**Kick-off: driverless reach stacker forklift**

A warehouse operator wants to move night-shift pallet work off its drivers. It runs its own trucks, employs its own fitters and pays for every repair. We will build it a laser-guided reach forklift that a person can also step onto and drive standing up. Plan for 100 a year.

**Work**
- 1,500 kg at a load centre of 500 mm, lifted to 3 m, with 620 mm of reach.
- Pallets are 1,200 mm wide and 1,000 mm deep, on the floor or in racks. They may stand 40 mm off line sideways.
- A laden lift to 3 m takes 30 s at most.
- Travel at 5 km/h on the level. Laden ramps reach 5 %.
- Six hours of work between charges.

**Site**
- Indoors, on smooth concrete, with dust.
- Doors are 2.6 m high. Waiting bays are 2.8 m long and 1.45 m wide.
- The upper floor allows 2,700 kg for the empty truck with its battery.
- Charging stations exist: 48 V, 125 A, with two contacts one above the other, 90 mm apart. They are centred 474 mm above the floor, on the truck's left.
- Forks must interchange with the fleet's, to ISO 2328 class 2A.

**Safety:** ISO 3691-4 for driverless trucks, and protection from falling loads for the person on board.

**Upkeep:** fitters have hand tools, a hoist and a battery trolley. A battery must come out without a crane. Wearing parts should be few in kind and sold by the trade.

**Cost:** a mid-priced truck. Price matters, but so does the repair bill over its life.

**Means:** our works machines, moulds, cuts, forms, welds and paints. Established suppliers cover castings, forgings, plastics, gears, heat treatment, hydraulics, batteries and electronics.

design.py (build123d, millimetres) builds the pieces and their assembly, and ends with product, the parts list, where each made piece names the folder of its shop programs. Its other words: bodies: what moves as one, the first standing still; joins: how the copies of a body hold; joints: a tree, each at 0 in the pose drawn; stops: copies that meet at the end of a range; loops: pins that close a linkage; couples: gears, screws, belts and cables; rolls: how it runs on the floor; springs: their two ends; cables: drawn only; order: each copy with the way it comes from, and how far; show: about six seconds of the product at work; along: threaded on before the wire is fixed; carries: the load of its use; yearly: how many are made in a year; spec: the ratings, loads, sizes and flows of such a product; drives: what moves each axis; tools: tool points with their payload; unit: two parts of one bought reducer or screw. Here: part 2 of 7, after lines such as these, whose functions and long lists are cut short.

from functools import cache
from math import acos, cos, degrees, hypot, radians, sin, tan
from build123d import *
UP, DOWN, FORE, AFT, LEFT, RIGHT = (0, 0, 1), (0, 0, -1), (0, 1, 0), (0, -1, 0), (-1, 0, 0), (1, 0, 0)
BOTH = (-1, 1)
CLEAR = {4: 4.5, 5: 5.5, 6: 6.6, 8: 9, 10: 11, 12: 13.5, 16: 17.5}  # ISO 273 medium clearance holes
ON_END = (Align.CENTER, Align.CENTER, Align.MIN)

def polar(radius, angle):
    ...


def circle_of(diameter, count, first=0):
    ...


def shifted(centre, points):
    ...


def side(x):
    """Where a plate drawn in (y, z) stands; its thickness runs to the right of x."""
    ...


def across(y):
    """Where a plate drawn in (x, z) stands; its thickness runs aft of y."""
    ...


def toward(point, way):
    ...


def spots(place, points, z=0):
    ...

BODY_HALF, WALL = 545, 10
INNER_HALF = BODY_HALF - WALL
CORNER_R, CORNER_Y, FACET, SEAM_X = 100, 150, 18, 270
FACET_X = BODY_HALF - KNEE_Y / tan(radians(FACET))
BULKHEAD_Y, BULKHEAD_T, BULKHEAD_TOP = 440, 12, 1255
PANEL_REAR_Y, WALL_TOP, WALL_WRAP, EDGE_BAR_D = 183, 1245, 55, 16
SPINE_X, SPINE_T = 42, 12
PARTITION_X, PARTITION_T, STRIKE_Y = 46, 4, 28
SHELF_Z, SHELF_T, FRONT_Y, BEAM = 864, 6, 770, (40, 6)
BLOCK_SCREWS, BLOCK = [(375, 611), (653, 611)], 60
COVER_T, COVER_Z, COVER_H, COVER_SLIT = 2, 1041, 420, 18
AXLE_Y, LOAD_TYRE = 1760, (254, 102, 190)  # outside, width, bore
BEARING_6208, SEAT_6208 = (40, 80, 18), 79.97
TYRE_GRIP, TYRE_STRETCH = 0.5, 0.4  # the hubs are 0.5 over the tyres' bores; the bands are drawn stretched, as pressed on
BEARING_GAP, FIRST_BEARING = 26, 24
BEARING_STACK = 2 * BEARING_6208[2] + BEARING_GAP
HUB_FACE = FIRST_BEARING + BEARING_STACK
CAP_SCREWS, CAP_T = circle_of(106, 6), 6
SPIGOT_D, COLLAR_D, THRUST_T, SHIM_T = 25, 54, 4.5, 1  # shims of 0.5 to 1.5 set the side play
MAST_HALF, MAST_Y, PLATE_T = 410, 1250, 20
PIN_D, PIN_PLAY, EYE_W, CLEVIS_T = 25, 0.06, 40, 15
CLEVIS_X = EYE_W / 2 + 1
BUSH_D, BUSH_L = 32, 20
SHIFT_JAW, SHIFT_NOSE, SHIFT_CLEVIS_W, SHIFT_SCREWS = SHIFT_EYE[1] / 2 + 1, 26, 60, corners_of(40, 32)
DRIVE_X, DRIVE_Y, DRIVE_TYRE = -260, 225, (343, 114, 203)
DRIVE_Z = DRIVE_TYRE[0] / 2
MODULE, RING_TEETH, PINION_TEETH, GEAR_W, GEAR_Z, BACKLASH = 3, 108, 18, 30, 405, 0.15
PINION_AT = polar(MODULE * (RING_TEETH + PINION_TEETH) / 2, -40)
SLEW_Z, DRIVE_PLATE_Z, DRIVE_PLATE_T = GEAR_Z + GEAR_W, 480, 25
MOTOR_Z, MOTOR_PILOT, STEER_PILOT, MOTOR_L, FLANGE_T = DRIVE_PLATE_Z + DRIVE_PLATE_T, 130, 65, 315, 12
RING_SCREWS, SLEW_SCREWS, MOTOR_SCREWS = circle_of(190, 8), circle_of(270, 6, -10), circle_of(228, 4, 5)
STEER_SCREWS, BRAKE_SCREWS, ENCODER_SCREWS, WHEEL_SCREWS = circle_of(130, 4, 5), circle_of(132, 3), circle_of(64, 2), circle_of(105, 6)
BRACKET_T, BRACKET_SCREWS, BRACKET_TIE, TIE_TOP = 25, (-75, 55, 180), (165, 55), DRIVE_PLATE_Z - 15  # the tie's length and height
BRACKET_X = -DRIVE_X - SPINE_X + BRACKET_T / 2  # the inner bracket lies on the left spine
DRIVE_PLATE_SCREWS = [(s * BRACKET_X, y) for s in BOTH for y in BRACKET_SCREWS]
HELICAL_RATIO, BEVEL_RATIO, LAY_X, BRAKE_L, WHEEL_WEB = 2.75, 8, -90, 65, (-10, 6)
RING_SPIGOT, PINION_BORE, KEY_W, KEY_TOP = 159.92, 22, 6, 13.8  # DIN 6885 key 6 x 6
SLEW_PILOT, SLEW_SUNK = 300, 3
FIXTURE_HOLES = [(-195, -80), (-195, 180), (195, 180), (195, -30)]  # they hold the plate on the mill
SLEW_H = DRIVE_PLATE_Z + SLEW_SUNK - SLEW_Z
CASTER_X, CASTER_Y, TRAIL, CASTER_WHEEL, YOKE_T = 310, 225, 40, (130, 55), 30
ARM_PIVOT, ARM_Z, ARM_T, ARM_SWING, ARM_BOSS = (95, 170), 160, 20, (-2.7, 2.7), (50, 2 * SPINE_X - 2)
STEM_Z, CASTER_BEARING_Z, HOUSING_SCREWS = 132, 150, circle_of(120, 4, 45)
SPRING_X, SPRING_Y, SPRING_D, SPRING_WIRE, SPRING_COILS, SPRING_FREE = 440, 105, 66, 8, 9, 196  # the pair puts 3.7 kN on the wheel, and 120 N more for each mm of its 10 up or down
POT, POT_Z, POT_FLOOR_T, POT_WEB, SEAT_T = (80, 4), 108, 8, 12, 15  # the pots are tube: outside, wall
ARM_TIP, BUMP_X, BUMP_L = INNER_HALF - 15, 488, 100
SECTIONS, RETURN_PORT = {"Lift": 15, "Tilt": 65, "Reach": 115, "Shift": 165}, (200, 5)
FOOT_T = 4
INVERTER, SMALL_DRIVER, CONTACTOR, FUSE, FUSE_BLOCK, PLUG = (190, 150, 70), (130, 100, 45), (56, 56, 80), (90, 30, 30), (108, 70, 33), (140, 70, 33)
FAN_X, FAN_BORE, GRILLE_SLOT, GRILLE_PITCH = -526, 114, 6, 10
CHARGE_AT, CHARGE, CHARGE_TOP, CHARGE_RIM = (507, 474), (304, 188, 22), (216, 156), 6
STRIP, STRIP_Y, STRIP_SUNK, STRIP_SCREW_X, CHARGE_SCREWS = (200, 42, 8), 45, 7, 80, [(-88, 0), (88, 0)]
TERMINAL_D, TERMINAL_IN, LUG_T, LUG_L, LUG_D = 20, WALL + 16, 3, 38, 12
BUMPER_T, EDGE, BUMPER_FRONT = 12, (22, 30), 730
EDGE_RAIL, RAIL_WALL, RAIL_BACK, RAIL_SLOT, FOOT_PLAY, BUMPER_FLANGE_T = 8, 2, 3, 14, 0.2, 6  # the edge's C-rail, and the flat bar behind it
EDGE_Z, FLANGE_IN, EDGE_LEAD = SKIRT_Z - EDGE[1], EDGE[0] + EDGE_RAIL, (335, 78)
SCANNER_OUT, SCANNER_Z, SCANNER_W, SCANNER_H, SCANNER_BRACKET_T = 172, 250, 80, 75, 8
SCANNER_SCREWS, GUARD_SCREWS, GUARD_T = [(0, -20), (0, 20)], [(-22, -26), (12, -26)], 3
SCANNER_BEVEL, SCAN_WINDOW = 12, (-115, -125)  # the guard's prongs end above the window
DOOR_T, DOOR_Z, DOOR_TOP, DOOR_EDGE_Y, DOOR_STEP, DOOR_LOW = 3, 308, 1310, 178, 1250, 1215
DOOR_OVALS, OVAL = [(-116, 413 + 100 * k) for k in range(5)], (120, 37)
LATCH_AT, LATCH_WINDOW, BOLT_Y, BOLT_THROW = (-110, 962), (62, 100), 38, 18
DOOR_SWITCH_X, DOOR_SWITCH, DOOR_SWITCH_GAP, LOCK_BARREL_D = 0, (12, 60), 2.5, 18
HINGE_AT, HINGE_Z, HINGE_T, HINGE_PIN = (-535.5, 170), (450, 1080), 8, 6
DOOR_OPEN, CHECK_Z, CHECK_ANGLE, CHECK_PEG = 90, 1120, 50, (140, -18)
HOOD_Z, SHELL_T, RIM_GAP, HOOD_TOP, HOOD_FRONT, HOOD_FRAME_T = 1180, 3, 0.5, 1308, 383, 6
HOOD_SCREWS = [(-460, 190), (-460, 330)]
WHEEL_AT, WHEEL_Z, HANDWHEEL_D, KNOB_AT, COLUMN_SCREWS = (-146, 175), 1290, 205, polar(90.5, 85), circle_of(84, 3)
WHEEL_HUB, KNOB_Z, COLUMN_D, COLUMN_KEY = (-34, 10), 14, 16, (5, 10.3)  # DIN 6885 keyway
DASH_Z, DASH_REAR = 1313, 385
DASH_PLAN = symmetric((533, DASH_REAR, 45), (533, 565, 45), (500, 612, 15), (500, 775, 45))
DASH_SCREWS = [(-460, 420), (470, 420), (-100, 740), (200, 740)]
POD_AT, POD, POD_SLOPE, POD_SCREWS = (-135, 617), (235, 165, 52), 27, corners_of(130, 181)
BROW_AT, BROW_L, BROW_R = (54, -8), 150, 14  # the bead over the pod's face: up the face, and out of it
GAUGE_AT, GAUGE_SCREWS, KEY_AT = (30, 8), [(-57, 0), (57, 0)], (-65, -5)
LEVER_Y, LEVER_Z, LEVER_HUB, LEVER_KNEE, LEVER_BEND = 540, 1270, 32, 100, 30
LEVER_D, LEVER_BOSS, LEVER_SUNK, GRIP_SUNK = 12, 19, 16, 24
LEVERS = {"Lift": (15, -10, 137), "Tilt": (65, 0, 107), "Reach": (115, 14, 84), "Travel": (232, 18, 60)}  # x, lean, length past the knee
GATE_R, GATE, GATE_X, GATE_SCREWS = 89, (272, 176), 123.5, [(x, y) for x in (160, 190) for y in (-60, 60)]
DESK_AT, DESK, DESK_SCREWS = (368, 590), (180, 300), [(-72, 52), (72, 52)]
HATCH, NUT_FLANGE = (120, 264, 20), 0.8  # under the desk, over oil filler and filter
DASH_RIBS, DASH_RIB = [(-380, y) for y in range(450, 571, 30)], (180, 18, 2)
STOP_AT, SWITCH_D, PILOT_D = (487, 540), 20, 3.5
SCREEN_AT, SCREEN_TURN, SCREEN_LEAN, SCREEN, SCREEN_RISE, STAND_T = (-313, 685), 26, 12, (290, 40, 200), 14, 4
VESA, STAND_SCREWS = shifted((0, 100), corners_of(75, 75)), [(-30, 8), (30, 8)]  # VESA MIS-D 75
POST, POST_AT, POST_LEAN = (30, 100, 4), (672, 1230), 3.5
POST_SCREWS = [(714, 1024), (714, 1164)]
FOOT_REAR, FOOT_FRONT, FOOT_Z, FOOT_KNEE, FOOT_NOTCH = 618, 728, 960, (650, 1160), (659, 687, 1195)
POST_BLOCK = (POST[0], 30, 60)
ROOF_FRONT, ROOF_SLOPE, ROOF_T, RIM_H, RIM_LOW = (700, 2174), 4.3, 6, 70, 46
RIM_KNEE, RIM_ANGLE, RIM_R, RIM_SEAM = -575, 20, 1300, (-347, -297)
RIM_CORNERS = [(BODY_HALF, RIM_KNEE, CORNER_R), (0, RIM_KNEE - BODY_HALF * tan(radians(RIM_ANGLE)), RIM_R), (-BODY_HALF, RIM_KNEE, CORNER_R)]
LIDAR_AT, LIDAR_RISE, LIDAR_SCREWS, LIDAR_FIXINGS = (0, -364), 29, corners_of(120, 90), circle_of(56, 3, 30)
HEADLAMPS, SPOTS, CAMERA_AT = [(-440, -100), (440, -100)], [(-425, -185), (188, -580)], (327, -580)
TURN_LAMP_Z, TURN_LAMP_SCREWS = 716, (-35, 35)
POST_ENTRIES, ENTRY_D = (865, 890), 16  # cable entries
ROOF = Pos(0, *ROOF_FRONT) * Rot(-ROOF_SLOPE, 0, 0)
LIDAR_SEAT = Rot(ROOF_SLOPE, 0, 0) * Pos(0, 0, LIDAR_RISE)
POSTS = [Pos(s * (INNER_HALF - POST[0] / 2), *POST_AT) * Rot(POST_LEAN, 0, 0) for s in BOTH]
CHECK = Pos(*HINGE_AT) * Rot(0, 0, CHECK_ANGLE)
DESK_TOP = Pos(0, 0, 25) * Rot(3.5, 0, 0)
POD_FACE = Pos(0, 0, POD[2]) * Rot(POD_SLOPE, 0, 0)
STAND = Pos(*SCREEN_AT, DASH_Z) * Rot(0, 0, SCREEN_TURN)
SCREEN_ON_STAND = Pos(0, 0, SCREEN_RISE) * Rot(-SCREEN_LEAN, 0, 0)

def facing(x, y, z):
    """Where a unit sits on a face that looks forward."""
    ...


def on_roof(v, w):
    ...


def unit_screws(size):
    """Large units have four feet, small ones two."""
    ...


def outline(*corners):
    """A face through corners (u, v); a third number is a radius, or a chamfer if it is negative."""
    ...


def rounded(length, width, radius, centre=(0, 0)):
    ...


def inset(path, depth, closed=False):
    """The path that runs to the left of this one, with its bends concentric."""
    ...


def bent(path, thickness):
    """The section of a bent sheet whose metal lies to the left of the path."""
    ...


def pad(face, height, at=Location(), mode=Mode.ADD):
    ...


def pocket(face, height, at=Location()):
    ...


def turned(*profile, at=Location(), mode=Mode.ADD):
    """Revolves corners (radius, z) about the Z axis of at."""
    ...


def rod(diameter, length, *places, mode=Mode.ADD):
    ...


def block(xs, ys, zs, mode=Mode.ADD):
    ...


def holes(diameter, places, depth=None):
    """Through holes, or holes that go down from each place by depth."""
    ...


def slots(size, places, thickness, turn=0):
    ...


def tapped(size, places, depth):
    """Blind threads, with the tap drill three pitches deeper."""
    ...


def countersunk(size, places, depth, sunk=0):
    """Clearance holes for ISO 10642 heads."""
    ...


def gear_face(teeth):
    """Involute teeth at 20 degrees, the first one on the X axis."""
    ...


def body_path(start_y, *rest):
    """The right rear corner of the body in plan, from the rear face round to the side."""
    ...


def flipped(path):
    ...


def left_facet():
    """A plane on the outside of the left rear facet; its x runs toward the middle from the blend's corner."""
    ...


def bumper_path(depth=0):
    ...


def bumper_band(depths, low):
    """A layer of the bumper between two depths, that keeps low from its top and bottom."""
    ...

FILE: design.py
@cache
def make_bumper_edge():
    """Its T-shaped foot is drawn into the rail from one end."""
    head = (EDGE[0] + RAIL_WALL + FOOT_PLAY, FLANGE_IN - RAIL_BACK - FOOT_PLAY)
    with BuildPart() as part:
        pad(*bumper_band((0, EDGE[0]), 0))
        inside = extrude(outline(*bumper_path(EDGE[0])), EDGE[1], dir=UP, mode=Mode.PRIVATE)
        fillet([edge for edge in part.edges().filter_by(Plane.XY) if edge.distance_to(inside) > 10], 10)
        pad(*bumper_band((EDGE[0] - 1, head[1] - 1), (EDGE[1] - RAIL_SLOT) / 2 + FOOT_PLAY))
        pad(*bumper_band(head, RAIL_WALL + FOOT_PLAY))
    return part.part


@cache
def make_scanner_bracket():
    half = SCANNER_W / 2 - SCANNER_BEVEL + 2
    with BuildPart() as part:
        pad(outline((-85, -half), (half, -half, 13), (half, half, 13), (-85, half)), SCANNER_BRACKET_T)
        holes(2 * CORNER_R, [(-SCANNER_OUT, 0)])
        holes(CLEAR[5], SCANNER_SCREWS)
    return part.part


@cache
def make_scanner_guard():
    """A U round the scanner; two prongs guard its head."""
    half, nose, skirt = SCANNER_W / 2 + GUARD_T, SCANNER_W / 2 + 6, 82
    with BuildPart() as part:
        pad(bent([(-60, -half), (nose, -half, 27), (nose, half, 27), (-60, half)], GUARD_T), skirt - SCANNER_BEVEL, Pos(0, 0, -skirt))
        for s in BOTH:
            block((nose - GUARD_T, nose), (s * 5, s * 15), (SCAN_WINDOW[0] + 3, -skirt))
            holes(CLEAR[4], [toward((x, s * half, z), (0, s, 0)) for x, z in GUARD_SCREWS], GUARD_T)
    return part.part


@cache
def make_safety_scanner():
    """Hung head down, so that its fan lies low; the beam leaves through the band at the head's end."""
    half, (top, low) = SCANNER_W / 2, SCAN_WINDOW
    with BuildPart() as part:
        pad(outline((-half, -half, 14), (half, -half, 23), (half, half, 23), (-half, half, 14)), SCANNER_H, Pos(0, 0, -SCANNER_H))
        chamfer(part.faces().sort_by(Axis.Z)[-1].edges(), SCANNER_BEVEL)
        turned((0, -SCANNER_H), (32, -SCANNER_H), (32, -88), (29, top), (27.5, top), (26, low), (27, low), (27, low - 3, 1.5), (0, low - 3))
        holes(5, spots(Location(), SCANNER_SCREWS), 12)
        holes(4, [toward((x, s * half, z), (0, s, 0)) for s in BOTH for x, z in GUARD_SCREWS], 9)
    return part.part


def strip_screws(*xs):
    return [(x, s * STRIP_Y) for s in BOTH for x in xs]


@cache
def make_charging_insulator():
    length, width, height = CHARGE
    with BuildPart() as part:
        Box(length, width, CHARGE_RIM, align=ON_END)
        loft([Pos(0, 0, CHARGE_RIM) * rounded(length, width, 0), Pos(0, 0, height) * rounded(*CHARGE_TOP, 0)], ruled=True)
        for s in BOTH:
            pocket(rounded(STRIP[0] + 1, STRIP[1] + 1, 8.5, (0, s * STRIP_Y)), STRIP_SUNK, Pos(0, 0, height - STRIP_SUNK))
        holes(6, strip_screws(-STRIP_SCREW_X, STRIP_SCREW_X))
        holes(TERMINAL_D + 1, strip_screws(0))
        holes(CLEAR[8], CHARGE_SCREWS)
        holes(17, spots(Location(), CHARGE_SCREWS, height), 12)
    return part.part


@cache
def make_charging_strip():
    with BuildPart() as part:
        pad(rounded(*STRIP[:2], 8), STRIP[2])
        countersunk(6, [Pos(s * STRIP_SCREW_X, 0, STRIP[2]) for s in BOTH], STRIP[2])
        countersunk(8, [Pos(0, 0, STRIP[2])], STRIP[2])
    return part.part


@cache
def make_terminal_post():
    """Carries the current from strip to cable lug, so that the screw clamps metal only."""
    r, length = TERMINAL_D / 2, TERMINAL_IN + CHARGE[2] - STRIP_SUNK
    with BuildPart() as part:
        turned((0, 0), (r, 0, -0.5), (r, length, -0.5), (0, length))
        holes(CLEAR[8], [(0, 0)])
    return part.part


@cache
def make_cable_lug():
    with BuildPart() as part:
        rod(18, LUG_T)
        block((0, 18), (-LUG_D / 2, LUG_D / 2), (0, LUG_T))
        rod(LUG_D, LUG_L - 14, toward((14, 0, LUG_D / 2 - 0.5), RIGHT))
        holes(8.4, [(0, 0)])
    return part.part


@cache
def make_mount_block():
    """On the left panel: one guides the battery, one carries the charge contactor."""
    with BuildPart() as part:
        Box(BLOCK, BLOCK, BLOCK, align=ON_END)
        tapped(12, [Rot(180, 0, 0)], 24)
        tapped(6, spots(Location(), unit_screws(CONTACTOR), BLOCK), 12)
    return part.part


# ---------------------------------------------------------------- door, hood, console


@cache
def make_door():
    path = [*flipped(body_path(DOOR_EDGE_Y)), (PARTITION_X, 0, 2 * DOOR_T), (PARTITION_X, STRIKE_Y + 1.7)]
    blend = CORNER_R * tan(radians(FACET / 2))
    with BuildPart() as part:
        pad(bent(path, DOOR_T), DOOR_TOP - DOOR_Z, Pos(0, 0, DOOR_Z))
        pocket(outline((-120, DOOR_TOP + 1), (-120, DOOR_TOP), (-72, DOOR_TOP, 40), (-blend - 6, DOOR_STEP, 10), (500, DOOR_STEP), (500, DOOR_TOP + 1)), 200, left_facet() * Pos(0, 0, -190))
        pocket(outline((-FACET_X + blend + 2, DOOR_STEP), (PARTITION_X - 8, DOOR_LOW), (60, DOOR_LOW), (60, DOOR_STEP)), 50, across(40))
        with BuildSketch(Plane(across(DOOR_T))):
            with Locations(*DOOR_OVALS):
                Ellipse(OVAL[0] / 2, OVAL[1] / 2)
            with Locations(LATCH_AT):
                RectangleRounded(*LATCH_WINDOW, 5)
        extrude(amount=DOOR_T, mode=Mode.SUBTRACT)
    return part.part


@cache
def make_hinge_lug():
    """Welded to the left panel; the door's edge swings into its notch."""
    wall, edge = -INNER_HALF - HINGE_AT[0], PANEL_REAR_Y - HINGE_AT[1]
    notch = DOOR_EDGE_Y - HINGE_AT[1] + 2
    with BuildPart() as part:
        pad(outline((-6, -6, 5.5), (22, -6, 3), (22, 50, 3), (wall, 50), (wall, edge + 1), (notch, edge + 1), (notch, 6), (-6, 6, 5.5)), HINGE_T)
        holes(HINGE_PIN, [(0, 0)])
    return part.part


@cache
def make_door_check():
    """Welded into the door's corner; when the door is open, its tail meets the peg under the hood frame."""
    start, corner, *_ = inset(flipped(body_path(HINGE_AT[1], (0, 0))), DOOR_T)
    toe, heel = shifted(corner, [polar(80, -FACET), polar(82, 12 - FACET)])
    along, edge = CHECK_PEG[0], CHECK_PEG[1] + EDGE_BAR_D / 2
    tail = [(28, -35, 30), (along - 25, edge, 30), (along + 14, edge, 5), (along + 14, edge + 18, 5)]
    with BuildPart() as part:
        pad(outline(start, corner, toe, (*heel, 5), *((*tuple((CHECK * Pos(u, v)).position)[:2], r) for u, v, r in tail)), HINGE_T)
    return part.part


@cache
def make_check_peg():
    with BuildPart() as part:
        rod(EDGE_BAR_D, HOOD_Z - HOOD_FRAME_T - CHECK_Z + 4, Pos(0, 0, -4))
    return part.part


@cache
def make_door_grille():
    """Behind the ovals, it keeps fingers from the steering gears."""
    (x, low), (_, high) = DOOR_OVALS[0], DOOR_OVALS[-1]
    with BuildPart() as part:
        pad(rounded(OVAL[0] + 20, high - low + OVAL[1] + 24, 6, (x, (low + high) / 2)), COVER_T)
        slots((OVAL[1], GRILLE_SLOT), [(x + GRILLE_PITCH * k, z) for _, z in DOOR_OVALS for k in range(-5, 6)], COVER_T, turn=90)
    return part.part


@cache
def make_door_lug():
    wall = -BODY_HALF + DOOR_T - HINGE_AT[0]
    with BuildPart() as part:
        pad(outline((wall, -20), (6, -20, 3), (6, 6, 5), (wall, 6)), HINGE_T)
        holes(HINGE_PIN + 0.3, [(0, 0)])
    return part.part


@cache
def make_latch_case():
    """Drawn about the middle of the door's window, on its inner face. A key locks the paddle (ISO 14120)."""
    wide, high = LATCH_WINDOW
    y = BOLT_Y - DOOR_T
    with BuildPart() as part:
        pad(rounded(wide + 20, high + 20, 6), 28, across(28))
        pocket(rounded(wide, high, 5), 24, across(24))
        block((-wide / 2, 0), (8, 24), (-high / 2 + 8, high / 2 - 8))
        rod(LOCK_BARREL_D, 16, toward((wide / 4, 24, 0), AFT))
        pocket(rounded(2, 9, 0, (wide / 4, 0)), 10, across(18))
        block((-41, 41), (28, y + 9), (-10, 10))
        rod(10.2, 80, toward((-10 - BOLT_THROW, y, 0), RIGHT), mode=Mode.SUBTRACT)
        rod(14, BOLT_THROW + 6, toward((-10 - BOLT_THROW, y, 0), RIGHT), mode=Mode.SUBTRACT)
    return part.part


@cache
def make_latch_bolt():
    with BuildPart() as part:
        turned((0, 0), (6.8, 0), (6.8, 6), (5, 6), (5, 90, -3), (0, 90))
    return part.part


@cache
def make_door_switch():
    """Its face senses the door's steel; when the door moves 2 mm, the safety controller stops all drives (ISO 14119)."""
    d, length = DOOR_SWITCH
    with BuildPart() as part:
        turned((0, 0), (d / 2, 0, -0.5), (d / 2, length, -0.5), (0, length))
    return part.part


def hood_body(wall=0):
    start, *corner, end = [(u + 11, *rest) for u, *rest in inset(flipped(body_path(HOOD_FRONT, (0, 0))), 8)]
    edge = PARTITION_X - PARTITION_T - RIM_GAP
    plan = [(*start, 25), *corner, (edge, end[1], 25), (edge, HOOD_FRONT, 25)]
    crown = [(60, DOOR_LOW - 3), (-315, DOOR_STEP - 4, 40), (-385, HOOD_TOP, 45), (-600, HOOD_TOP)]
    with BuildPart() as part:
        extrude(Pos(0, 0, HOOD_Z + RIM_GAP) * outline(*inset(plan, wall, closed=True)), 135, taper=3)
        pad(outline(*inset(crown, wall), (-600, HOOD_Z), (60, HOOD_Z)), 500, across(450), Mode.INTERSECT)
        roof = [face for face in part.faces() if face.normal_at().Z > 0.5]
        fillet([edge for face in roof for edge in face.edges() if sum(edge in other.edges() for other in roof) == 1], 12 - wall)
    return part.part


@cache
def make_hood():
    with BuildPart() as part:
        add(hood_body())
        add(hood_body(SHELL_T), mode=Mode.SUBTRACT)
        holes(CLEAR[6], spots(Location(), HOOD_SCREWS, HOOD_TOP))
        holes(40, [(*WHEEL_AT, HOOD_TOP)])
    return part.part


def dashboard_body(wall=0):
    with BuildPart() as part:
        loft([Pos(0, 0, z) * outline(*inset(DASH_PLAN, wall + z * tan(radians(3)), closed=True)) for z in (RIM_GAP, DASH_Z - BULKHEAD_TOP - wall)], ruled=True)
        fillet(part.faces().sort_by(Axis.Z)[-1].edges(), 22 - wall)
        (length, width, high), less = DASH_RIB, wall * tan(radians(15))
        for centre in DASH_RIBS:
            extrude(Pos(0, 0, DASH_Z - BULKHEAD_TOP - wall) * rounded(length - 2 * less, width - 2 * less, 8 - less, centre), high, taper=60)
    return part.part


def console_screws():
    """They hold pod and gate from below."""
    return shifted(POD_AT, POD_SCREWS) + shifted((0, LEVER_Y), GATE_SCREWS)


def stand_screws():
    return [tuple((STAND * Pos(*point)).position)[:2] for point in STAND_SCREWS]


@cache
def make_dashboard():
    with BuildPart() as part:
        add(dashboard_body())
        add(dashboard_body(SHELL_T), mode=Mode.SUBTRACT)
        holes(CLEAR[6], DASH_SCREWS + stand_screws())
        holes(CLEAR[5], console_screws())
        holes(6, shifted(DESK_AT, DESK_SCREWS))
        pocket(rounded(*HATCH, DESK_AT), DASH_Z - BULKHEAD_TOP)
        holes(SWITCH_D + 0.5, [STOP_AT, POD_AT, (SCREEN_AT[0] - 90, SCREEN_AT[1] + 35)])
        holes(40, [(x, LEVER_Y) for x, *_ in LEVERS.values()])
    return part.part


def pod_body(wall=0):
    length, width, _ = POD
    with BuildPart() as part:
        loft([rounded(length - 2 * wall, width - 2 * wall, 28 - wall), POD_FACE * Pos(0, 0, -wall) * rounded(length - 26 - 2 * wall, width - 22 - 2 * wall, 28 - wall)], ruled=True)
        fillet(part.faces().filter_by(GeomType.PLANE).sort_by(Axis.Z)[-1].edges(), 9 - wall)
        half, r = BROW_L / 2, BROW_R - wall
        turned((0, -half - r), (r, -half - r, r - 1), (r, half + r, r - 1), (0, half + r), at=POD_FACE * toward((0, *BROW_AT), RIGHT))
    return part.part


def pod_moulding(hollow=True):
    centre = (POD_FACE * Pos(*GAUGE_AT, -SHELL_T / 2)).position
    with BuildPart() as part:
        add(pod_body())
        pad(rounded(POD[0] + 4, POD[1] + 32, 24), SHELL_T)
        outer_bosses(POD_SCREWS)
        if hollow:
            add(pod_body(SHELL_T), mode=Mode.SUBTRACT)
            pilot_holes(POD_SCREWS)
            extrude(Pos(0, 0, 2 * POD[2]) * rounded(97, 51, 2, (centre.X, centre.Y)), -2 * POD[2], taper=-0.6, mode=Mode.SUBTRACT)
    return part.part


@cache
def make_instrument_pod():
    with BuildPart() as part:
        add(pod_moulding())
        holes(SWITCH_D + 0.5, spots(POD_FACE, [KEY_AT], 1), 6)
        holes(CLEAR[4], spots(POD_FACE * Pos(*GAUGE_AT), GAUGE_SCREWS, 1), 6)
    return part.part


@cache
def make_gauge():
    with BuildPart() as part:
        pad(rounded(126, 68, 8), 4)
        pad(rounded(96, 54, 3), 22, Pos(0, 0, -22))
        pocket(rounded(88, 36, 3, (0, 9)), 1, Pos(0, 0, 3))
        for x in (-30, 0, 30):
            pad(rounded(20, 10, 3, (x, -21)), 6)
        holes(CLEAR[4], GAUGE_SCREWS)
    return part.part


def gate_body(wall=0):
    """Four boots about the levers' axis, drawn at the dashboard's height; those of the valve are ribbed."""
    drop, r = LEVER_Z - DASH_Z, GATE_R - wall
    with BuildPart() as part:
        for name, (x, *_) in LEVERS.items():
            turned((0, wall - 24), (r, wall - 19, 4 - wall), (r, 19 - wall, 4 - wall), (0, 24 - wall), at=toward((x, 0, drop), RIGHT))
            if name in SECTIONS and not wall:
                rod(14, 28, *(toward((x - 14, y, z + drop), RIGHT) for y, z in (polar(r - 5.5, a) for a in range(42, 139, 12))))
        split(bisect_by=Plane.XY)
        if not wall:
            pad(rounded(GATE[0], GATE[1], 12, (GATE_X, 0)), SHELL_T)
            outer_bosses(GATE_SCREWS)
    return part.part


@cache
def make_lever_gate():
    with BuildPart() as part:
        add(gate_body())
        add(gate_body(SHELL_T), mode=Mode.SUBTRACT)
        pilot_holes(GATE_SCREWS)
        for x, *_ in LEVERS.values():
            extrude(Pos(x, 0, GATE_R) * rounded(LEVER_D + 2, 67, 4), -GATE_R, taper=-1, mode=Mode.SUBTRACT)
    return part.part


def outer_bosses(places):
    for place in places:
        turned((0, 0), (4.4, 0), (4, 17, 1), (0, 17), at=Pos(*place))


def pilot_holes(places, depth=14.5):
    """Cored for 4.2 tapping screws that come from below."""
    for place in places:
        turned((0, 0), (PILOT_D / 2, 0), (PILOT_D / 2 - 0.011 * depth, depth), (0, depth), at=Pos(*place), mode=Mode.SUBTRACT)


def desk_body(wall=0):
    length, width = (size - 2 * wall for size in DESK)
    with BuildPart() as part:
        pad(rounded(length, width, 20 - wall), SHELL_T)
        loft([Pos(0, 0, SHELL_T) * rounded(length, width, 20 - wall), DESK_TOP * Pos(0, 0, -wall) * rounded(length - 10, width - 10, 16 - wall)], ruled=True)
        fillet(part.faces().filter_by(GeomType.PLANE).sort_by(Axis.Z)[-1].edges(), 4 - wall)
        for size, y in ((170, -45), (60, 95)):
            tray = rounded(DESK[0] - 58 + 2 * wall, size - 4 + 2 * wall, 10 + wall, (0, y))
            extrude(DESK_TOP * Pos(0, 0, -6 - wall) * tray, 8 + wall, taper=-15, mode=Mode.SUBTRACT)
        r, floor = 4.5 + 0.7 * wall, NUT_FLANGE + SHELL_T - wall
        for x, y in DESK_SCREWS:
            turned((0, floor), (r, floor), (r + 0.9, floor + 36), (0, floor + 36), at=Pos(x, y), mode=Mode.SUBTRACT)
    return part.part


@cache
def make_writing_desk():
    """It is also the lid over the oil tank; its two screws sit in wells."""
    with BuildPart() as part:
        add(desk_body())
        add(desk_body(SHELL_T), mode=Mode.SUBTRACT)
        for x, y in DESK_SCREWS:
            turned((0, 0), (2.35, 0), (2.25, 5), (0, 5), at=Pos(x, y), mode=Mode.SUBTRACT)
    return part.part


@cache
def make_screen_stand():
    back = lambda z: tuple((SCREEN_ON_STAND * Pos(0, SCREEN[1] + STAND_T, z)).position)[1:]
    knee = back(0)[0] - back(0)[1] * tan(radians(SCREEN_LEAN))
    with BuildPart() as part:
        pad(bent([(-5, 0), (knee, 0, 2 * STAND_T), back(155)], STAND_T), 100, side(-50))
        holes(CLEAR[6], spots(Location(), STAND_SCREWS, STAND_T), STAND_T)
        holes(CLEAR[4], [SCREEN_ON_STAND * facing(x, SCREEN[1] + STAND_T, z) for x, z in VESA], STAND_T)
    return part.part


@cache
def make_screen_bracket():
    """Stands on the front beam, and carries the screen's stand through the dashboard."""
    y, top = FRONT_Y - 30, DASH_Z - SHELL_T
    with BuildPart() as part:
        pad(bent([(y, BULKHEAD_TOP), (y, top, 2 * SHELF_T + 1), (SCREEN_AT[1] - 25, top)], SHELF_T), 110, side(SCREEN_AT[0] - 55))
        holes(6, spots(Location(), stand_screws(), top), SHELF_T)
    return part.part


@cache
def make_touch_screen():
    wide, deep, high = SCREEN
    with BuildPart() as part:
        pad(rounded(wide, high, 8, (0, high / 2)), deep, across(deep))
        fillet(part.edges().filter_by(Plane.XZ), 3)
        pocket(rounded(wide - 56, high - 52, 2, (0, high / 2)), 3, across(3))
        holes(4, [facing(x, deep, z) for x, z in VESA], 10)
    return part.part


def panel_switch(panel):
    """The threaded neck and contact block that all panel switches share."""
    turned((0, 3), (15, 3, -1), (15, 0), (SWITCH_D / 2, 0), (SWITCH_D / 2, -panel - 14), (8, -panel - 14), (8, -panel - 34), (0, -panel - 34))


@cache
def make_stalk_stop():
    with BuildPart() as part:
        panel_switch(SHELL_T)
        turned((0, 3), (4, 3), (4, 62), (9, 68), (19, 74, 2), (19, 82, 4), (0, 84))
    return part.part


@cache
def make_stop_button():
    with BuildPart() as part:
        panel_switch(WALL)
        turned((0, 3), (10, 3), (10, 14), (20, 16, 1), (20, 26, 5), (0, 28))
    return part.part


@cache
def make_key_switch():
    with BuildPart() as part:
        panel_switch(SHELL_T)
        rod(18, 8)
        pad(rounded(22, 4, 1.5), 22)
    return part.part


@cache
def make_steering_sensor():
    """Stands on the hood frame; its neck rises through the hood."""
    neck = WHEEL_Z - HOOD_Z - 38
    with BuildPart() as part:
        turned((0, -45), (30, -45, 3), (30, 0), (50, 0), (50, FOOT_T), (18, FOOT_T), (18, neck), (8.05, neck), (8.05, 20), (11.05, 20), (11.05, 10), (0, 10))
        holes(CLEAR[6], COLUMN_SCREWS)
    return part.part


@cache
def make_steering_shaft():
    r, (seat, top) = COLUMN_D / 2 - 0.02, (WHEEL_Z - HOOD_Z + z for z in WHEEL_HUB)
    with BuildPart() as part:
        turned((0, 10.1), (11, 10.1), (11, 19.9), (8, 19.9), (8, seat - 3.5), (12, seat - 3.5), (12, seat), (r, seat), (r, top - 0.5, -0.5), (0, top - 0.5))
        block((0, COLUMN_KEY[1] - 0.3), (-COLUMN_KEY[0] / 2 + 0.02, COLUMN_KEY[0] / 2 - 0.02), (seat + 4, top - 8))
        holes(8, [(0, 0, top - 0.5)], 16)
    return part.part


def handwheel_casting():
    rim, (low, high) = HANDWHEEL_D / 2 - 12, WHEEL_HUB
    with BuildPart() as part:
        turned((rim - 12, -12, 11), (rim + 12, -12, 11), (rim + 12, 12, 11), (rim - 12, 12, 11))
        turned((0, low), (20, low, 2), (25, 0), (24, high, 3), (0, high))
        rod(17, rim, *(toward((0, 0, 0), (*polar(1, angle), 0)) for angle in (85, 205, 325)))
        turned((0, 3), (9.5, 3), (8.5, KNOB_Z), (0, KNOB_Z), at=Pos(*KNOB_AT))
    return part.part


@cache
def make_handwheel():
    with BuildPart() as part:
        add(handwheel_casting())
        holes(COLUMN_D, [(0, 0)])
        block((0, COLUMN_KEY[1]), (-COLUMN_KEY[0] / 2, COLUMN_KEY[0] / 2), WHEEL_HUB, Mode.SUBTRACT)
        tapped(6, [Pos(*KNOB_AT, KNOB_Z)], 18)
    return part.part


@cache
def make_spinner_knob():
    with BuildPart() as part:
        turned((0, -16), (3, -16), (3, 0), (10, 0), (9, 18, 6), (21, 30, 5), (20, 46, 8), (0, 48))
    return part.part


def lever_rod(name):
    """Threaded at both ends and bent above the gate; it is set in its hub with thread lock."""
    _, lean, length = LEVERS[name]
    foot, knee = LEVER_HUB - LEVER_SUNK, (0, 0, LEVER_KNEE)
    with BuildPart() as part:
        with BuildLine() as path:
            if lean:
                FilletPolyline((0, 0, foot), knee, (length * sin(radians(lean)), 0, LEVER_KNEE + length * cos(radians(lean))), radius=LEVER_BEND)
            else:
                Line((0, 0, foot), (0, 0, LEVER_KNEE + length))
        with BuildSketch(Plane.XY.offset(foot)):
            Circle(LEVER_D / 2)
        sweep(path=path.wire())
    return part.part


@cache
def make_lift_lever():
    return lever_rod("Lift")


@cache
def make_tilt_lever():
    return lever_rod("Tilt")


@cache
def make_reach_lever():
    return lever_rod("Reach")


@cache
def make_travel_lever():
    return lever_rod("Travel")


@cache
def make_lever_grip():
    with BuildPart() as part:
        turned((LEVER_D / 2, -GRIP_SUNK), (8.5, -GRIP_SUNK), (13, 44, 3), (0, 44), (0, 0), (LEVER_D / 2, 0))
    return part.part


@cache
def make_slim_grip():
    with BuildPart() as part:
        turned((LEVER_D / 2, -GRIP_SUNK), (8.5, -GRIP_SUNK), (8.5, 44, 3), (0, 44), (0, 0), (LEVER_D / 2, 0))
    return part.part


# ---------------------------------------------------------------- guard


def post_length():
    """From the post's foot up its axis to the underside of the roof."""
    underside = Plane(ROOF * Pos(0, 0, -ROOF_T))
    return (underside.origin - POSTS[0].position).dot(underside.z_dir) / cos(radians(POST_LEAN + ROOF_SLOPE))


@cache
def make_guard_post():
    wide, deep, wall = POST
    with BuildPart() as part:
        pad(rounded(wide, deep, 6), 1100, Pos(0, 0, -50))
        pocket(rounded(wide - 2 * wall, deep - 2 * wall, 6 - wall), 1100, Pos(0, 0, -50))
        split(bisect_by=Plane(Rot(-POST_LEAN, 0, 0)))
        split(bisect_by=Plane(Pos(0, 0, post_length()) * Rot(-POST_LEAN - ROOF_SLOPE, 0, 0)), keep=Keep.BOTTOM)
        holes(ENTRY_D, [toward((0, -deep / 2, z), AFT) for z in POST_ENTRIES], wall + 2)
        holes(4, [facing(0, deep / 2, TURN_LAMP_Z + z) for z in TURN_LAMP_SCREWS], wall)
        holes(8, [facing(0, deep / 2, TURN_LAMP_Z)], wall)
    return part.part


@cache
def make_post_foot():
    """Seats the post's whole section; the cables leave by the notch, where the post is least strained."""
    top, (knee_y, knee_z), (rear, front, floor) = POST_AT[1], FOOT_KNEE, FOOT_NOTCH
    with BuildPart() as part:
        pad(outline((knee_y, FOOT_Z, 8), (FOOT_FRONT, FOOT_Z, 4), (FOOT_FRONT, top), (front, top), (front, floor, 12), (rear, floor, 12), (rear, top), (FOOT_REAR, top), (FOOT_REAR, knee_z, 4), (knee_y, knee_z, 6)), POST[0])
        holes(12, POST_SCREWS)
    return part.part


@cache
def make_post_block():
    """Welded to the panel; a pair takes the foot's moment when a load falls on the roof."""
    with BuildPart() as part:
        Box(*POST_BLOCK)
    return part.part


@cache
def make_guard_gusset():
    top, low = on_roof(RIM_SEAM[0], 0), on_roof(RIM_SEAM[1], -RIM_LOW)
    with BuildPart() as part:
        pad(outline((*ROOF_FRONT, 25), top, low, (560, 2112, 260), (660, 2000, 10), (666, 1862, 6), (768, 1862, 10), (742, 2090, 200)), WALL)
        pocket(outline((686, 1888, 5), (742, 1890, 5), (735, 2000, 5), (680, 1998, 5)), WALL)
    return part.part


@cache
def make_roof_rim():
    front = RIM_SEAM[1]
    centre = Pos(0, RIM_CORNERS[1][1] + RIM_R / cos(radians(RIM_ANGLE)), 0)
    with BuildPart() as part:
        pad(bent([(BODY_HALF, front), *RIM_CORNERS, (-BODY_HALF, front)][::-1], WALL), RIM_H, Pos(0, 0, -RIM_H))
        pocket(outline((RIM_SEAM[0], 0), (front, 0), (front, -RIM_H), (-465, -RIM_H), (-440, -RIM_LOW, 20), (front, -RIM_LOW)) + outline((RIM_SEAM[0], 0), (front, -RIM_LOW), (front, 0)), 2 * BODY_HALF, side(-BODY_HALF))
        notch = outline((RIM_R - 20, -RIM_H), (RIM_R + 10, -RIM_H), (RIM_R + 10, -RIM_LOW), (RIM_R - 20, -RIM_LOW))
        revolve(centre * Rot(0, 0, -93) * (Plane.XZ * notch), Axis(centre), 18, mode=Mode.SUBTRACT)
        for angle, s in ((-3, -1), (15, 1)):
            pocket(outline((0, -RIM_H), (s * 30, -RIM_H), (0, -RIM_LOW)), 30, centre * Rot(0, 0, angle) * across(-RIM_R + 20))
    return part.part


@cache
def make_roof_plate():
    with BuildPart() as part:
        pad(outline(*inset([(BODY_HALF, 0), *RIM_CORNERS, (-BODY_HALF, 0)][::-1], WALL)), ROOF_T)
        slots((215, 70), [(s * x, y) for s in BOTH for x in (125, 235, 345) for y in (-155, -440)], ROOF_T, turn=90)
        holes(CLEAR[8], HEADLAMPS + SPOTS + [CAMERA_AT])
        holes(6, shifted(LIDAR_AT, LIDAR_SCREWS))
        holes(ENTRY_D, [(0, LIDAR_AT[1] + 30)])
    return part.part


@cache
def make_roof_bar():
    with BuildPart() as part:
        block((1.5 - INNER_HALF, INNER_HALF - 1.5), (-5, 5), (-40, 0))
    return part.part


@cache
def make_lidar_base():
    with BuildPart() as part:
        rod(88, 40, LIDAR_SEAT * Pos(0, 0, -40))
        split(bisect_by=Plane.XY)
        pad(rounded(140, 110, 10), 6)
        holes(CLEAR[6], LIDAR_SCREWS + spots(LIDAR_SEAT, LIDAR_FIXINGS))
        holes(14, spots(LIDAR_SEAT, LIDAR_FIXINGS, -8), 40)
        holes(16, [(0, 30)])
    return part.part


@cache
def make_lidar():
    """A capped service socket stands out at its foot."""
    with BuildPart() as part:
        turned((0, 0), (51.5, 0, 2), (51.5, 10), (50.5, 10), (50.5, 63), (51.5, 63), (51.5, 72, 4), (0, 72))
        turned((0, 45), (5, 45), (5, 62), (7, 62), (7, 86, -1), (0, 86), at=toward((0, 0, 7), LEFT))
        rod(6, 10, *LIDAR_FIXINGS, mode=Mode.SUBTRACT)
    return part.part


def hung_lamp(diameter, drop):
    """A round lamp in a stirrup, hanging from one M8 screw and shining along +y."""
    r = diameter / 2
    pad(bent([(-r - 3, -drop - 10), (-r - 3, -12, 8), (r + 3, -12, 8), (r + 3, -drop - 10)][::-1], 3), 24, across(12))
    rod(24, 18, (0, 0, -18))
    turned((0, -32), (r - 14, -32, 8), (r, -8, 10), (r, 22, 2), (r - 5, 22), (r - 5, 19), (0, 23), at=toward((0, 0, -drop), FORE))
    rod(14, diameter + 12, toward((-r - 6, 0, -drop), RIGHT))
    holes(8, [(0, 0, 0)], 15)


@cache
def make_headlamp():
    with BuildPart() as part:
        hung_lamp(80, 122)
    return part.part


@cache
def make_blue_spot():
    with BuildPart() as part:
        hung_lamp(76, 78)
    return part.part


@cache
def make_dome_camera():
    with BuildPart() as part:
        turned((0, 0), (25, 0), (25, -30), (42, -40, 4), (42, -62, 4), (28, -88, 24), (0, -88))
        holes(8, [(0, 0, 0)], 15)
    return part.part


@cache
def make_turn_lamp():
    with BuildPart() as part:
        pad(rounded(POST[0], 105, 6), 55)
        fillet(part.faces().sort_by(Axis.Z)[-1].edges(), 4)
        holes(CLEAR[4], [(0, z) for z in TURN_LAMP_SCREWS])
        holes(10, [(0, z, 55) for z in TURN_LAMP_SCREWS], 30)
    return part.part


# ---------------------------------------------------------------- wheels and bearings


def ring(bore, outside, width, edge=0.5):
    with BuildPart() as part:
        turned((bore / 2, 0, -edge), (outside / 2, 0, -edge), (outside / 2, width, -edge), (bore / 2, width, -edge))
    return part.part


@cache
def make_bearing_inner_ring():
    return ring(BEARING_6208[0], 53, BEARING_6208[2])


@cache
def make_bearing_outer_ring():
    bore, outside, width = BEARING_6208
    with BuildPart() as part:
        turned((26.6, 1), (34, 1), (34, 0), (outside / 2, 0, -1), (outside / 2, width, -1), (34, width), (34, width - 1), (26.6, width - 1))
    return part.part


@cache
def make_inner_spacer():
    return ring(BEARING_6208[0] + 0.5, 49, BEARING_GAP)


@cache
def make_outer_spacer():
    return ring(70, BEARING_6208[1] - 0.5, BEARING_GAP)


@cache
def make_stub_axle():
    seat, spigot = BEARING_6208[0] / 2, SPIGOT_D / 2 - 0.1
    with BuildPart() as part:
        turned((0, -10), (spigot, -10, -1), (spigot, 0), (49, 0), (49, 12, -1), (25, 12, 3), (25, FIRST_BEARING), (seat, FIRST_BEARING), (seat, HUB_FACE - 0.5, -1), (0, HUB_FACE - 0.5))
        tapped(12, [Pos(0, 0, HUB_FACE - 0.5)], 24)
    return part.part


@cache
def make_load_wheel_hub():
    rim, seat, back, front = (LOAD_TYRE[2] + TYRE_GRIP) / 2, SEAT_6208 / 2, 5, 5 + LOAD_TYRE[1]
    with BuildPart() as part:
        turned((35, 20), (65, 20, 2), (65, back), (rim, back, -1), (rim, front, -1), (84, front), (80, HUB_FACE, 2), (seat, HUB_FACE, -1), (seat, FIRST_BEARING), (35, FIRST_BEARING))
        tapped(6, spots(Location(), CAP_SCREWS, HUB_FACE), 14)
    return part.part


@cache
def make_hub_cap():
    with BuildPart() as part:
        turned((28, 0), (63, 0), (63, CAP_T, -1), (34, CAP_T, 2), (34, 18, 3), (0, 18), (0, 14), (28, 14))
        holes(CLEAR[6], CAP_SCREWS)
    return part.part


def tyre(size):
    outside, width, bore = size
    band = (bore + TYRE_STRETCH) / 2
    with BuildPart() as part:
        turned((band, 0), (outside / 2, 1.5, 8), (outside / 2, width - 1.5, 8), (band, width))
    return part.part


@cache
def make_load_tyre():
    return tyre(LOAD_TYRE)


@cache
def make_drive_tyre():
    return tyre(DRIVE_TYRE)


@cache
def make_axle_washer():
    return ring(CLEAR[12], 50, 4, 0)


@cache
def make_pin_washer():
    return ring(CLEAR[8], 35, 3, 0)


def pin(grip):
    """A headed pin; a washer and an M8 screw close its other end."""
    r, length = (PIN_D - PIN_PLAY) / 2, grip + 0.5
    with BuildPart() as part:
        turned((0, -5), (16, -5, -1), (16, 0), (r, 0), (r, length, -1), (0, length))
        tapped(8, [Pos(0, 0, length)], 16)
    return part.part


PIVOT_GRIP, CLEVIS_GRIP, SHIFT_GRIP, SPINE_GRIP = 3 * PLATE_T + 2, 2 * (CLEVIS_X + CLEVIS_T), 2 * (SHIFT_JAW + CLEVIS_T), 2 * (SPINE_X + SPINE_T)


@cache
def make_pivot_pin():
    return pin(PIVOT_GRIP)


@cache
def make_clevis_pin():
    return pin(CLEVIS_GRIP)

@cache
def make_shift_pin():
    return pin(SHIFT_GRIP)


@cache
def make_long_pin():
    return pin(SPINE_GRIP)


@cache
def make_bush():
    return ring(PIN_D + 0.04, BUSH_D + 0.06, BUSH_L)


# ---------------------------------------------------------------- drive unit


def drive_plate_blank():
    half, front = BRACKET_X + BRACKET_T / 2, BULKHEAD_Y - DRIVE_Y - 5
    with BuildPart() as part:
        pad(outline((-half, front, 10), (-half, -110, 20), (-60, -200, 40), (half, -200, 30), (half, front, 10)), DRIVE_PLATE_T)
        holes(MOTOR_PILOT, [(0, 0)])
        holes(STEER_PILOT, [PINION_AT])
        holes(CLEAR[12], SLEW_SCREWS + DRIVE_PLATE_SCREWS)
        holes(CLEAR[6], FIXTURE_HOLES)
        holes(10, MOTOR_SCREWS)
        holes(8, shifted(PINION_AT, STEER_SCREWS))
    return part.part


@cache
def make_drive_plate():
    """The recess centres the slewing ring on the motor's pilot."""
    with BuildPart() as part:
        add(drive_plate_blank())
        rod(SLEW_PILOT, SLEW_SUNK, mode=Mode.SUBTRACT)
    return part.part


@cache
def make_slewing_inner_ring():
    with BuildPart() as part:
        turned((80, 0, -1), (114, 0), (114, 14), (119, 22), (114, 30), (114, 40), (80, 40))
        holes(CLEAR[10], RING_SCREWS)
        holes(17.5, spots(Location(), RING_SCREWS, 40), 11)
    return part.part


@cache
def make_slewing_outer_ring():
    r = SLEW_PILOT / 2 - 0.03
    with BuildPart() as part:
        turned((114.1, 5), (r, 5, -1), (r, SLEW_H, -0.5), (114.1, SLEW_H), (114.1, 30), (119.1, 22), (114.1, 14))
        holes(12, spots(Location(), SLEW_SCREWS, SLEW_H), 26)
    return part.part


@cache
def make_ring_gear():
    with BuildPart() as part:
        pad(gear_face(RING_TEETH), GEAR_W)
        turned((0, GEAR_W), (RING_SPIGOT / 2, GEAR_W), (RING_SPIGOT / 2, GEAR_W + 5, -0.5), (0, GEAR_W + 5))
        holes(120, [(0, 0)])
        holes(CLEAR[10], RING_SCREWS)
    return part.part


@cache
def make_steering_pinion():
    with BuildPart() as part:
        pad(gear_face(PINION_TEETH), GEAR_W)
        holes(PINION_BORE, [(0, 0)])
        block((0, KEY_TOP), (-KEY_W / 2, KEY_W / 2), (0, GEAR_W), Mode.SUBTRACT)
    return part.part


@cache
def make_steering_motor():
    nose = SLEW_Z + 6 - MOTOR_Z
    with BuildPart() as part:
        turned((15.1, nose), (STEER_PILOT / 2 - 0.03, nose, -1), (STEER_PILOT / 2 - 0.03, 0), (75, 0), (75, FLANGE_T), (46, FLANGE_T), (46, 105), (53, 110), (53, 265, 4), (38, 265), (38, 300, 4), (0, 300), (0, 20), (20.1, 20), (20.1, 0), (15.1, 0))
        for z in (130, 145, 230, 245):
            turned((50, z), (54, z), (54, z + 7), (50, z + 7), mode=Mode.SUBTRACT)
        holes(CLEAR[8], STEER_SCREWS)
    return part.part


@cache
def make_steering_output():
    seat, top = PINION_BORE / 2 - 0.01, MOTOR_Z - GEAR_Z
    with BuildPart() as part:
        turned((0, 0.5), (seat, 0.5, -0.5), (seat, GEAR_W), (15, GEAR_W), (15, top + 0.1), (20, top + 0.1), (20, top + 19.9), (0, top + 19.9))
        block((0, KEY_TOP - 0.3), (-KEY_W / 2 + 0.01, KEY_W / 2 - 0.01), (3, GEAR_W - 2))
        rod(8, 18, mode=Mode.SUBTRACT)
    return part.part


@cache
def make_gearbox_housing():
    """Helical stage in the head, bevel stage in the leg beside the wheel."""
    axle = toward((0, 0, DRIVE_Z), RIGHT)
    with BuildPart() as part:
        pad(outline((-70, DRIVE_Z), (70, DRIVE_Z), (62, GEAR_Z - 3, 10), (-62, GEAR_Z - 3, 10)), 85, side(-150))
        turned((0, -150), (85, -150, 12), (92, -65, 4), (55, -65), (55, -32), (0, -32), at=axle)
        turned((0, 350), (108, 350, 4), (108, 385), (125, 385), (125, GEAR_Z), (59.96, GEAR_Z), (59.96, SLEW_Z, -1), (0, SLEW_Z))
        rod(146, 34, (LAY_X, 0, 350))
        turned((0, -135), (40.05, -135), (40.05, -121), (76, -121), (76, -76), (30.05, -76), (30.05, -30), (0, -30), at=axle, mode=Mode.SUBTRACT)
        turned((0, 356), (25, 356), (25, 372), (20.05, 372), (20.05, SLEW_Z), (0, SLEW_Z), mode=Mode.SUBTRACT)
        turned((0, 225), (13.55, 225), (13.55, 356), (67, 356), (67, 372), (0, 372), at=Pos(LAY_X, 0, 0), mode=Mode.SUBTRACT)
        holes(10, spots(Location(), RING_SCREWS, GEAR_Z), 26)
    return part.part


@cache
def make_gearbox_output():
    web = WHEEL_WEB[0]
    with BuildPart() as part:
        turned((0, -134.9), (40, -134.9), (40, -120), (75, -120), (75, LAY_X - 14), (30, LAY_X - 14), (30, web - 20), (66, web - 20), (66, web), (39.97, web), (39.97, WHEEL_WEB[1], -1), (0, WHEEL_WEB[1]))
        holes(12, spots(Location(), WHEEL_SCREWS, web), 20)
    return part.part


def keyed_shaft(diameter, length, at, play=0.0, mode=Mode.ADD):
    rod(diameter + play, length, at, mode=mode)
    pad(rounded(diameter / 2 + 3 + play, 8 + play, 0, (diameter / 4 + 1.5, 0)), length, at, mode)


@cache
def make_gearbox_input():
    with BuildPart() as part:
        turned((0, 356.1), (24, 356.1), (24, 371.9), (20, 371.9), (20, SLEW_Z + 2), (32, SLEW_Z + 2, -1), (32, MOTOR_Z - 35, -1), (0, MOTOR_Z - 35))
        keyed_shaft(24, 45, Pos(0, 0, MOTOR_Z - 80), 0.04, Mode.SUBTRACT)
    return part.part


@cache
def make_gearbox_layshaft():
    """Helical wheel above, bevel pinion below."""
    with BuildPart() as part:
        turned((0, 225.1), (10, 225.1), (13.5, 247), (13.5, 356.1), (65.8, 356.1), (65.8, 371.9), (0, 371.9))
    return part.part


@cache
def make_drive_wheel_hub():
    rim, half = (DRIVE_TYRE[2] + TYRE_GRIP) / 2, DRIVE_TYRE[1] / 2
    back, front = WHEEL_WEB
    with BuildPart() as part:
        turned((40, back, -1), (85, back, 3), (88, -half), (rim, -half, -1), (rim, half, -1), (88, half), (85, front, 3), (40, front))
        holes(CLEAR[12], WHEEL_SCREWS)
    return part.part


def vented_shield(radius, z, height):
    """The slotted aluminium end shield of an open motor."""
    turned((0, z), (radius, z), (radius, z + height, 6), (0, z + height))
    with Locations((0, 0, z + 12)), PolarLocations(radius, 20):
        Box(12, 14, height - 26, align=ON_END, mode=Mode.SUBTRACT)


@cache
def make_traction_stator():
    with BuildPart() as part:
        turned((0, -8), (MOTOR_PILOT / 2 - 0.04, -8, -1), (MOTOR_PILOT / 2 - 0.04, 0), (100, 0), (100, 25), (90, 25), (90, MOTOR_L - 70), (0, MOTOR_L - 70))
        vented_shield(100, MOTOR_L - 70, 70)
        for angle in range(5, 360, 90):
            pad(rounded(35, 22, 10, (107.5, 0)), FLANGE_T, Rot(0, 0, angle))
        rod(7, MOTOR_L - 95, *((u, v, 25) for u, v in circle_of(191, 4, 50)))
        pad(rounded(40, 90, 6, (105, 0)), 50, Rot(0, 0, 140) * Pos(0, 0, MOTOR_L - 62))
        holes(CLEAR[10], spots(Location(), MOTOR_SCREWS, FLANGE_T), FLANGE_T)
        turned((0, -8), (15.05, -8), (15.05, 30), (78, 30), (78, 65), (55.5, 65), (55.5, 235), (78, 235), (78, 275), (15.05, 275), (15.05, MOTOR_L), (0, MOTOR_L), mode=Mode.SUBTRACT)
        holes(8, spots(Location(), BRAKE_SCREWS, MOTOR_L), 20)
    return part.part


@cache
def make_traction_rotor():
    with BuildPart() as part:
        turned((0, -35), (15, -35), (15, 30.1), (19, 30.1), (19, 65), (55, 65), (55, 235), (19, 235), (19, 274.9), (15, 274.9), (15, MOTOR_L), (6, MOTOR_L), (6, MOTOR_L + BRAKE_L + 18), (0, MOTOR_L + BRAKE_L + 18))
        keyed_shaft(24, 40, Pos(0, 0, -75))
        keyed_shaft(22, 22, Pos(0, 0, MOTOR_L))
    return part.part


@cache
def make_brake_magnet():
    with BuildPart() as part:
        turned((20, 0), (76, 0), (76, BRAKE_L, -3), (20, BRAKE_L), (20, 18.3), (58, 18.3), (58, 7.7), (20, 7.7))
        holes(CLEAR[8], BRAKE_SCREWS)
        holes(4, spots(Location(), ENCODER_SCREWS, BRAKE_L), 12)
    return part.part


@cache
def make_brake_disc():
    with BuildPart() as part:
        turned((0, 0.1), (18, 0.1), (18, 8), (57, 8), (57, 18), (18, 18), (18, 22), (0, 22))
        keyed_shaft(22, 22, Location(), 0.04, Mode.SUBTRACT)
    return part.part


@cache
def make_motor_encoder():
    with BuildPart() as part:
        turned((6.5, 0), (38, 0), (38, FOOT_T), (25, FOOT_T), (25, 30, 3), (0, 30), (0, 20), (6.5, 20))
        holes(CLEAR[4], ENCODER_SCREWS)
    return part.part


# ---------------------------------------------------------------- caster


@cache
def make_caster_lug():
    x, z = ARM_PIVOT
    with BuildPart() as part:
        pad(outline((SPINE_X + SPINE_T, z - 45), (x + 28, z - 28, 22), (x + 28, z + 28, 22), (SPINE_X + SPINE_T, z + 45)), SPINE_T)
        holes(PIN_D, [ARM_PIVOT])
    return part.part


@cache
def make_arm_boss():
    outside, length = ARM_BOSS
    return ring(BUSH_D, outside, length)


@cache
def make_caster_arm():
    """Its wings hold the springs' pots outside the circle that the wheels sweep."""
    root, tip, half = ARM_PIVOT[0] + ARM_BOSS[0] / 2 - CASTER_X, ARM_TIP - CASTER_X, ARM_BOSS[1] / 2 - 5
    x, r = SPRING_X - CASTER_X, POT[0] / 2 + POT_WEB
    edge = [(root, half), (x - 20, SPRING_Y + r, r), (x + r, SPRING_Y + r, r), (x + r, half, 10), (tip, half, 5)]
    with BuildPart() as part:
        pad(outline(*((u, -v, *radius) for u, v, *radius in edge), *reversed(edge)), ARM_T)
        holes(100, [(0, 0)])
        holes(CLEAR[8], HOUSING_SCREWS)
        holes(POT[0] - 2 * POT[1], [(x, s * SPRING_Y) for s in BOTH])
        holes(16, [(BUMP_X - CASTER_X, 0)])
    return part.part


@cache
def make_spring_pot():
    """Hangs under the arm, so that the spring is long and soft and the drive wheel keeps its load over bumps."""
    return ring(POT[0] - 2 * POT[1], POT[0], ARM_Z - POT_Z, 0)


@cache
def make_pot_floor():
    """Its hole lets dirt and water out."""
    return ring(25, POT[0] - POT[1], POT_FLOOR_T, 0)


@cache
def make_caster_housing():
    seat, flange = SEAT_6208 / 2, ARM_Z - CASTER_BEARING_Z
    with BuildPart() as part:
        turned((seat, -2, -1), (69, -2, -1), (69, flange), (48.5, flange), (48.5, BEARING_STACK + 6, -1), (35, BEARING_STACK + 6), (35, BEARING_STACK), (seat, BEARING_STACK))
        holes(8, HOUSING_SCREWS)
    return part.part


@cache
def make_caster_stem():
    seat, low = BEARING_6208[0] / 2, STEM_Z - CASTER_BEARING_Z
    with BuildPart() as part:
        turned((0, low), (39, low, -1), (39, low + 10, -1), (25, low + 10, 2), (25, 0), (seat, 0), (seat, BEARING_STACK - 0.5, -1), (0, BEARING_STACK - 0.5))
        tapped(12, [Pos(0, 0, BEARING_STACK - 0.5)], 24)
    return part.part


@cache
def make_caster_yoke():
    z = CASTER_WHEEL[0] / 2
    with BuildPart() as part:
        pad(outline((30, STEM_Z), (-34, STEM_Z), (-TRAIL - 32, z + 10, 20), (-TRAIL - 25, z - 30, 20), (-TRAIL + 25, z - 30, 20), (30, STEM_Z - 20, 10)), YOKE_T)
        holes(PIN_D, [(-TRAIL, z)])
    return part.part


CASTER_AXLE_L = YOKE_T + 2 * (CASTER_WHEEL[1] + 2)


@cache
def make_caster_axle():
    r, length = (PIN_D - PIN_PLAY) / 2, CASTER_AXLE_L - 1
    with BuildPart() as part:
        turned((0, 0), (r, 0, -1), (r, length, -1), (0, length))
        tapped(8, [Rot(180, 0, 0), Pos(0, 0, length)], 16)
    return part.part


@cache
def make_caster_wheel():
    outside, width = CASTER_WHEEL
    with BuildPart() as part:
        turned((17.1, 2), (outside / 2, 2, 6), (outside / 2, width + 1, 6), (17.1, width + 1), (17.1, 45.1), (20.1, 45.1), (20.1, 11.9), (17.1, 11.9))
    return part.part
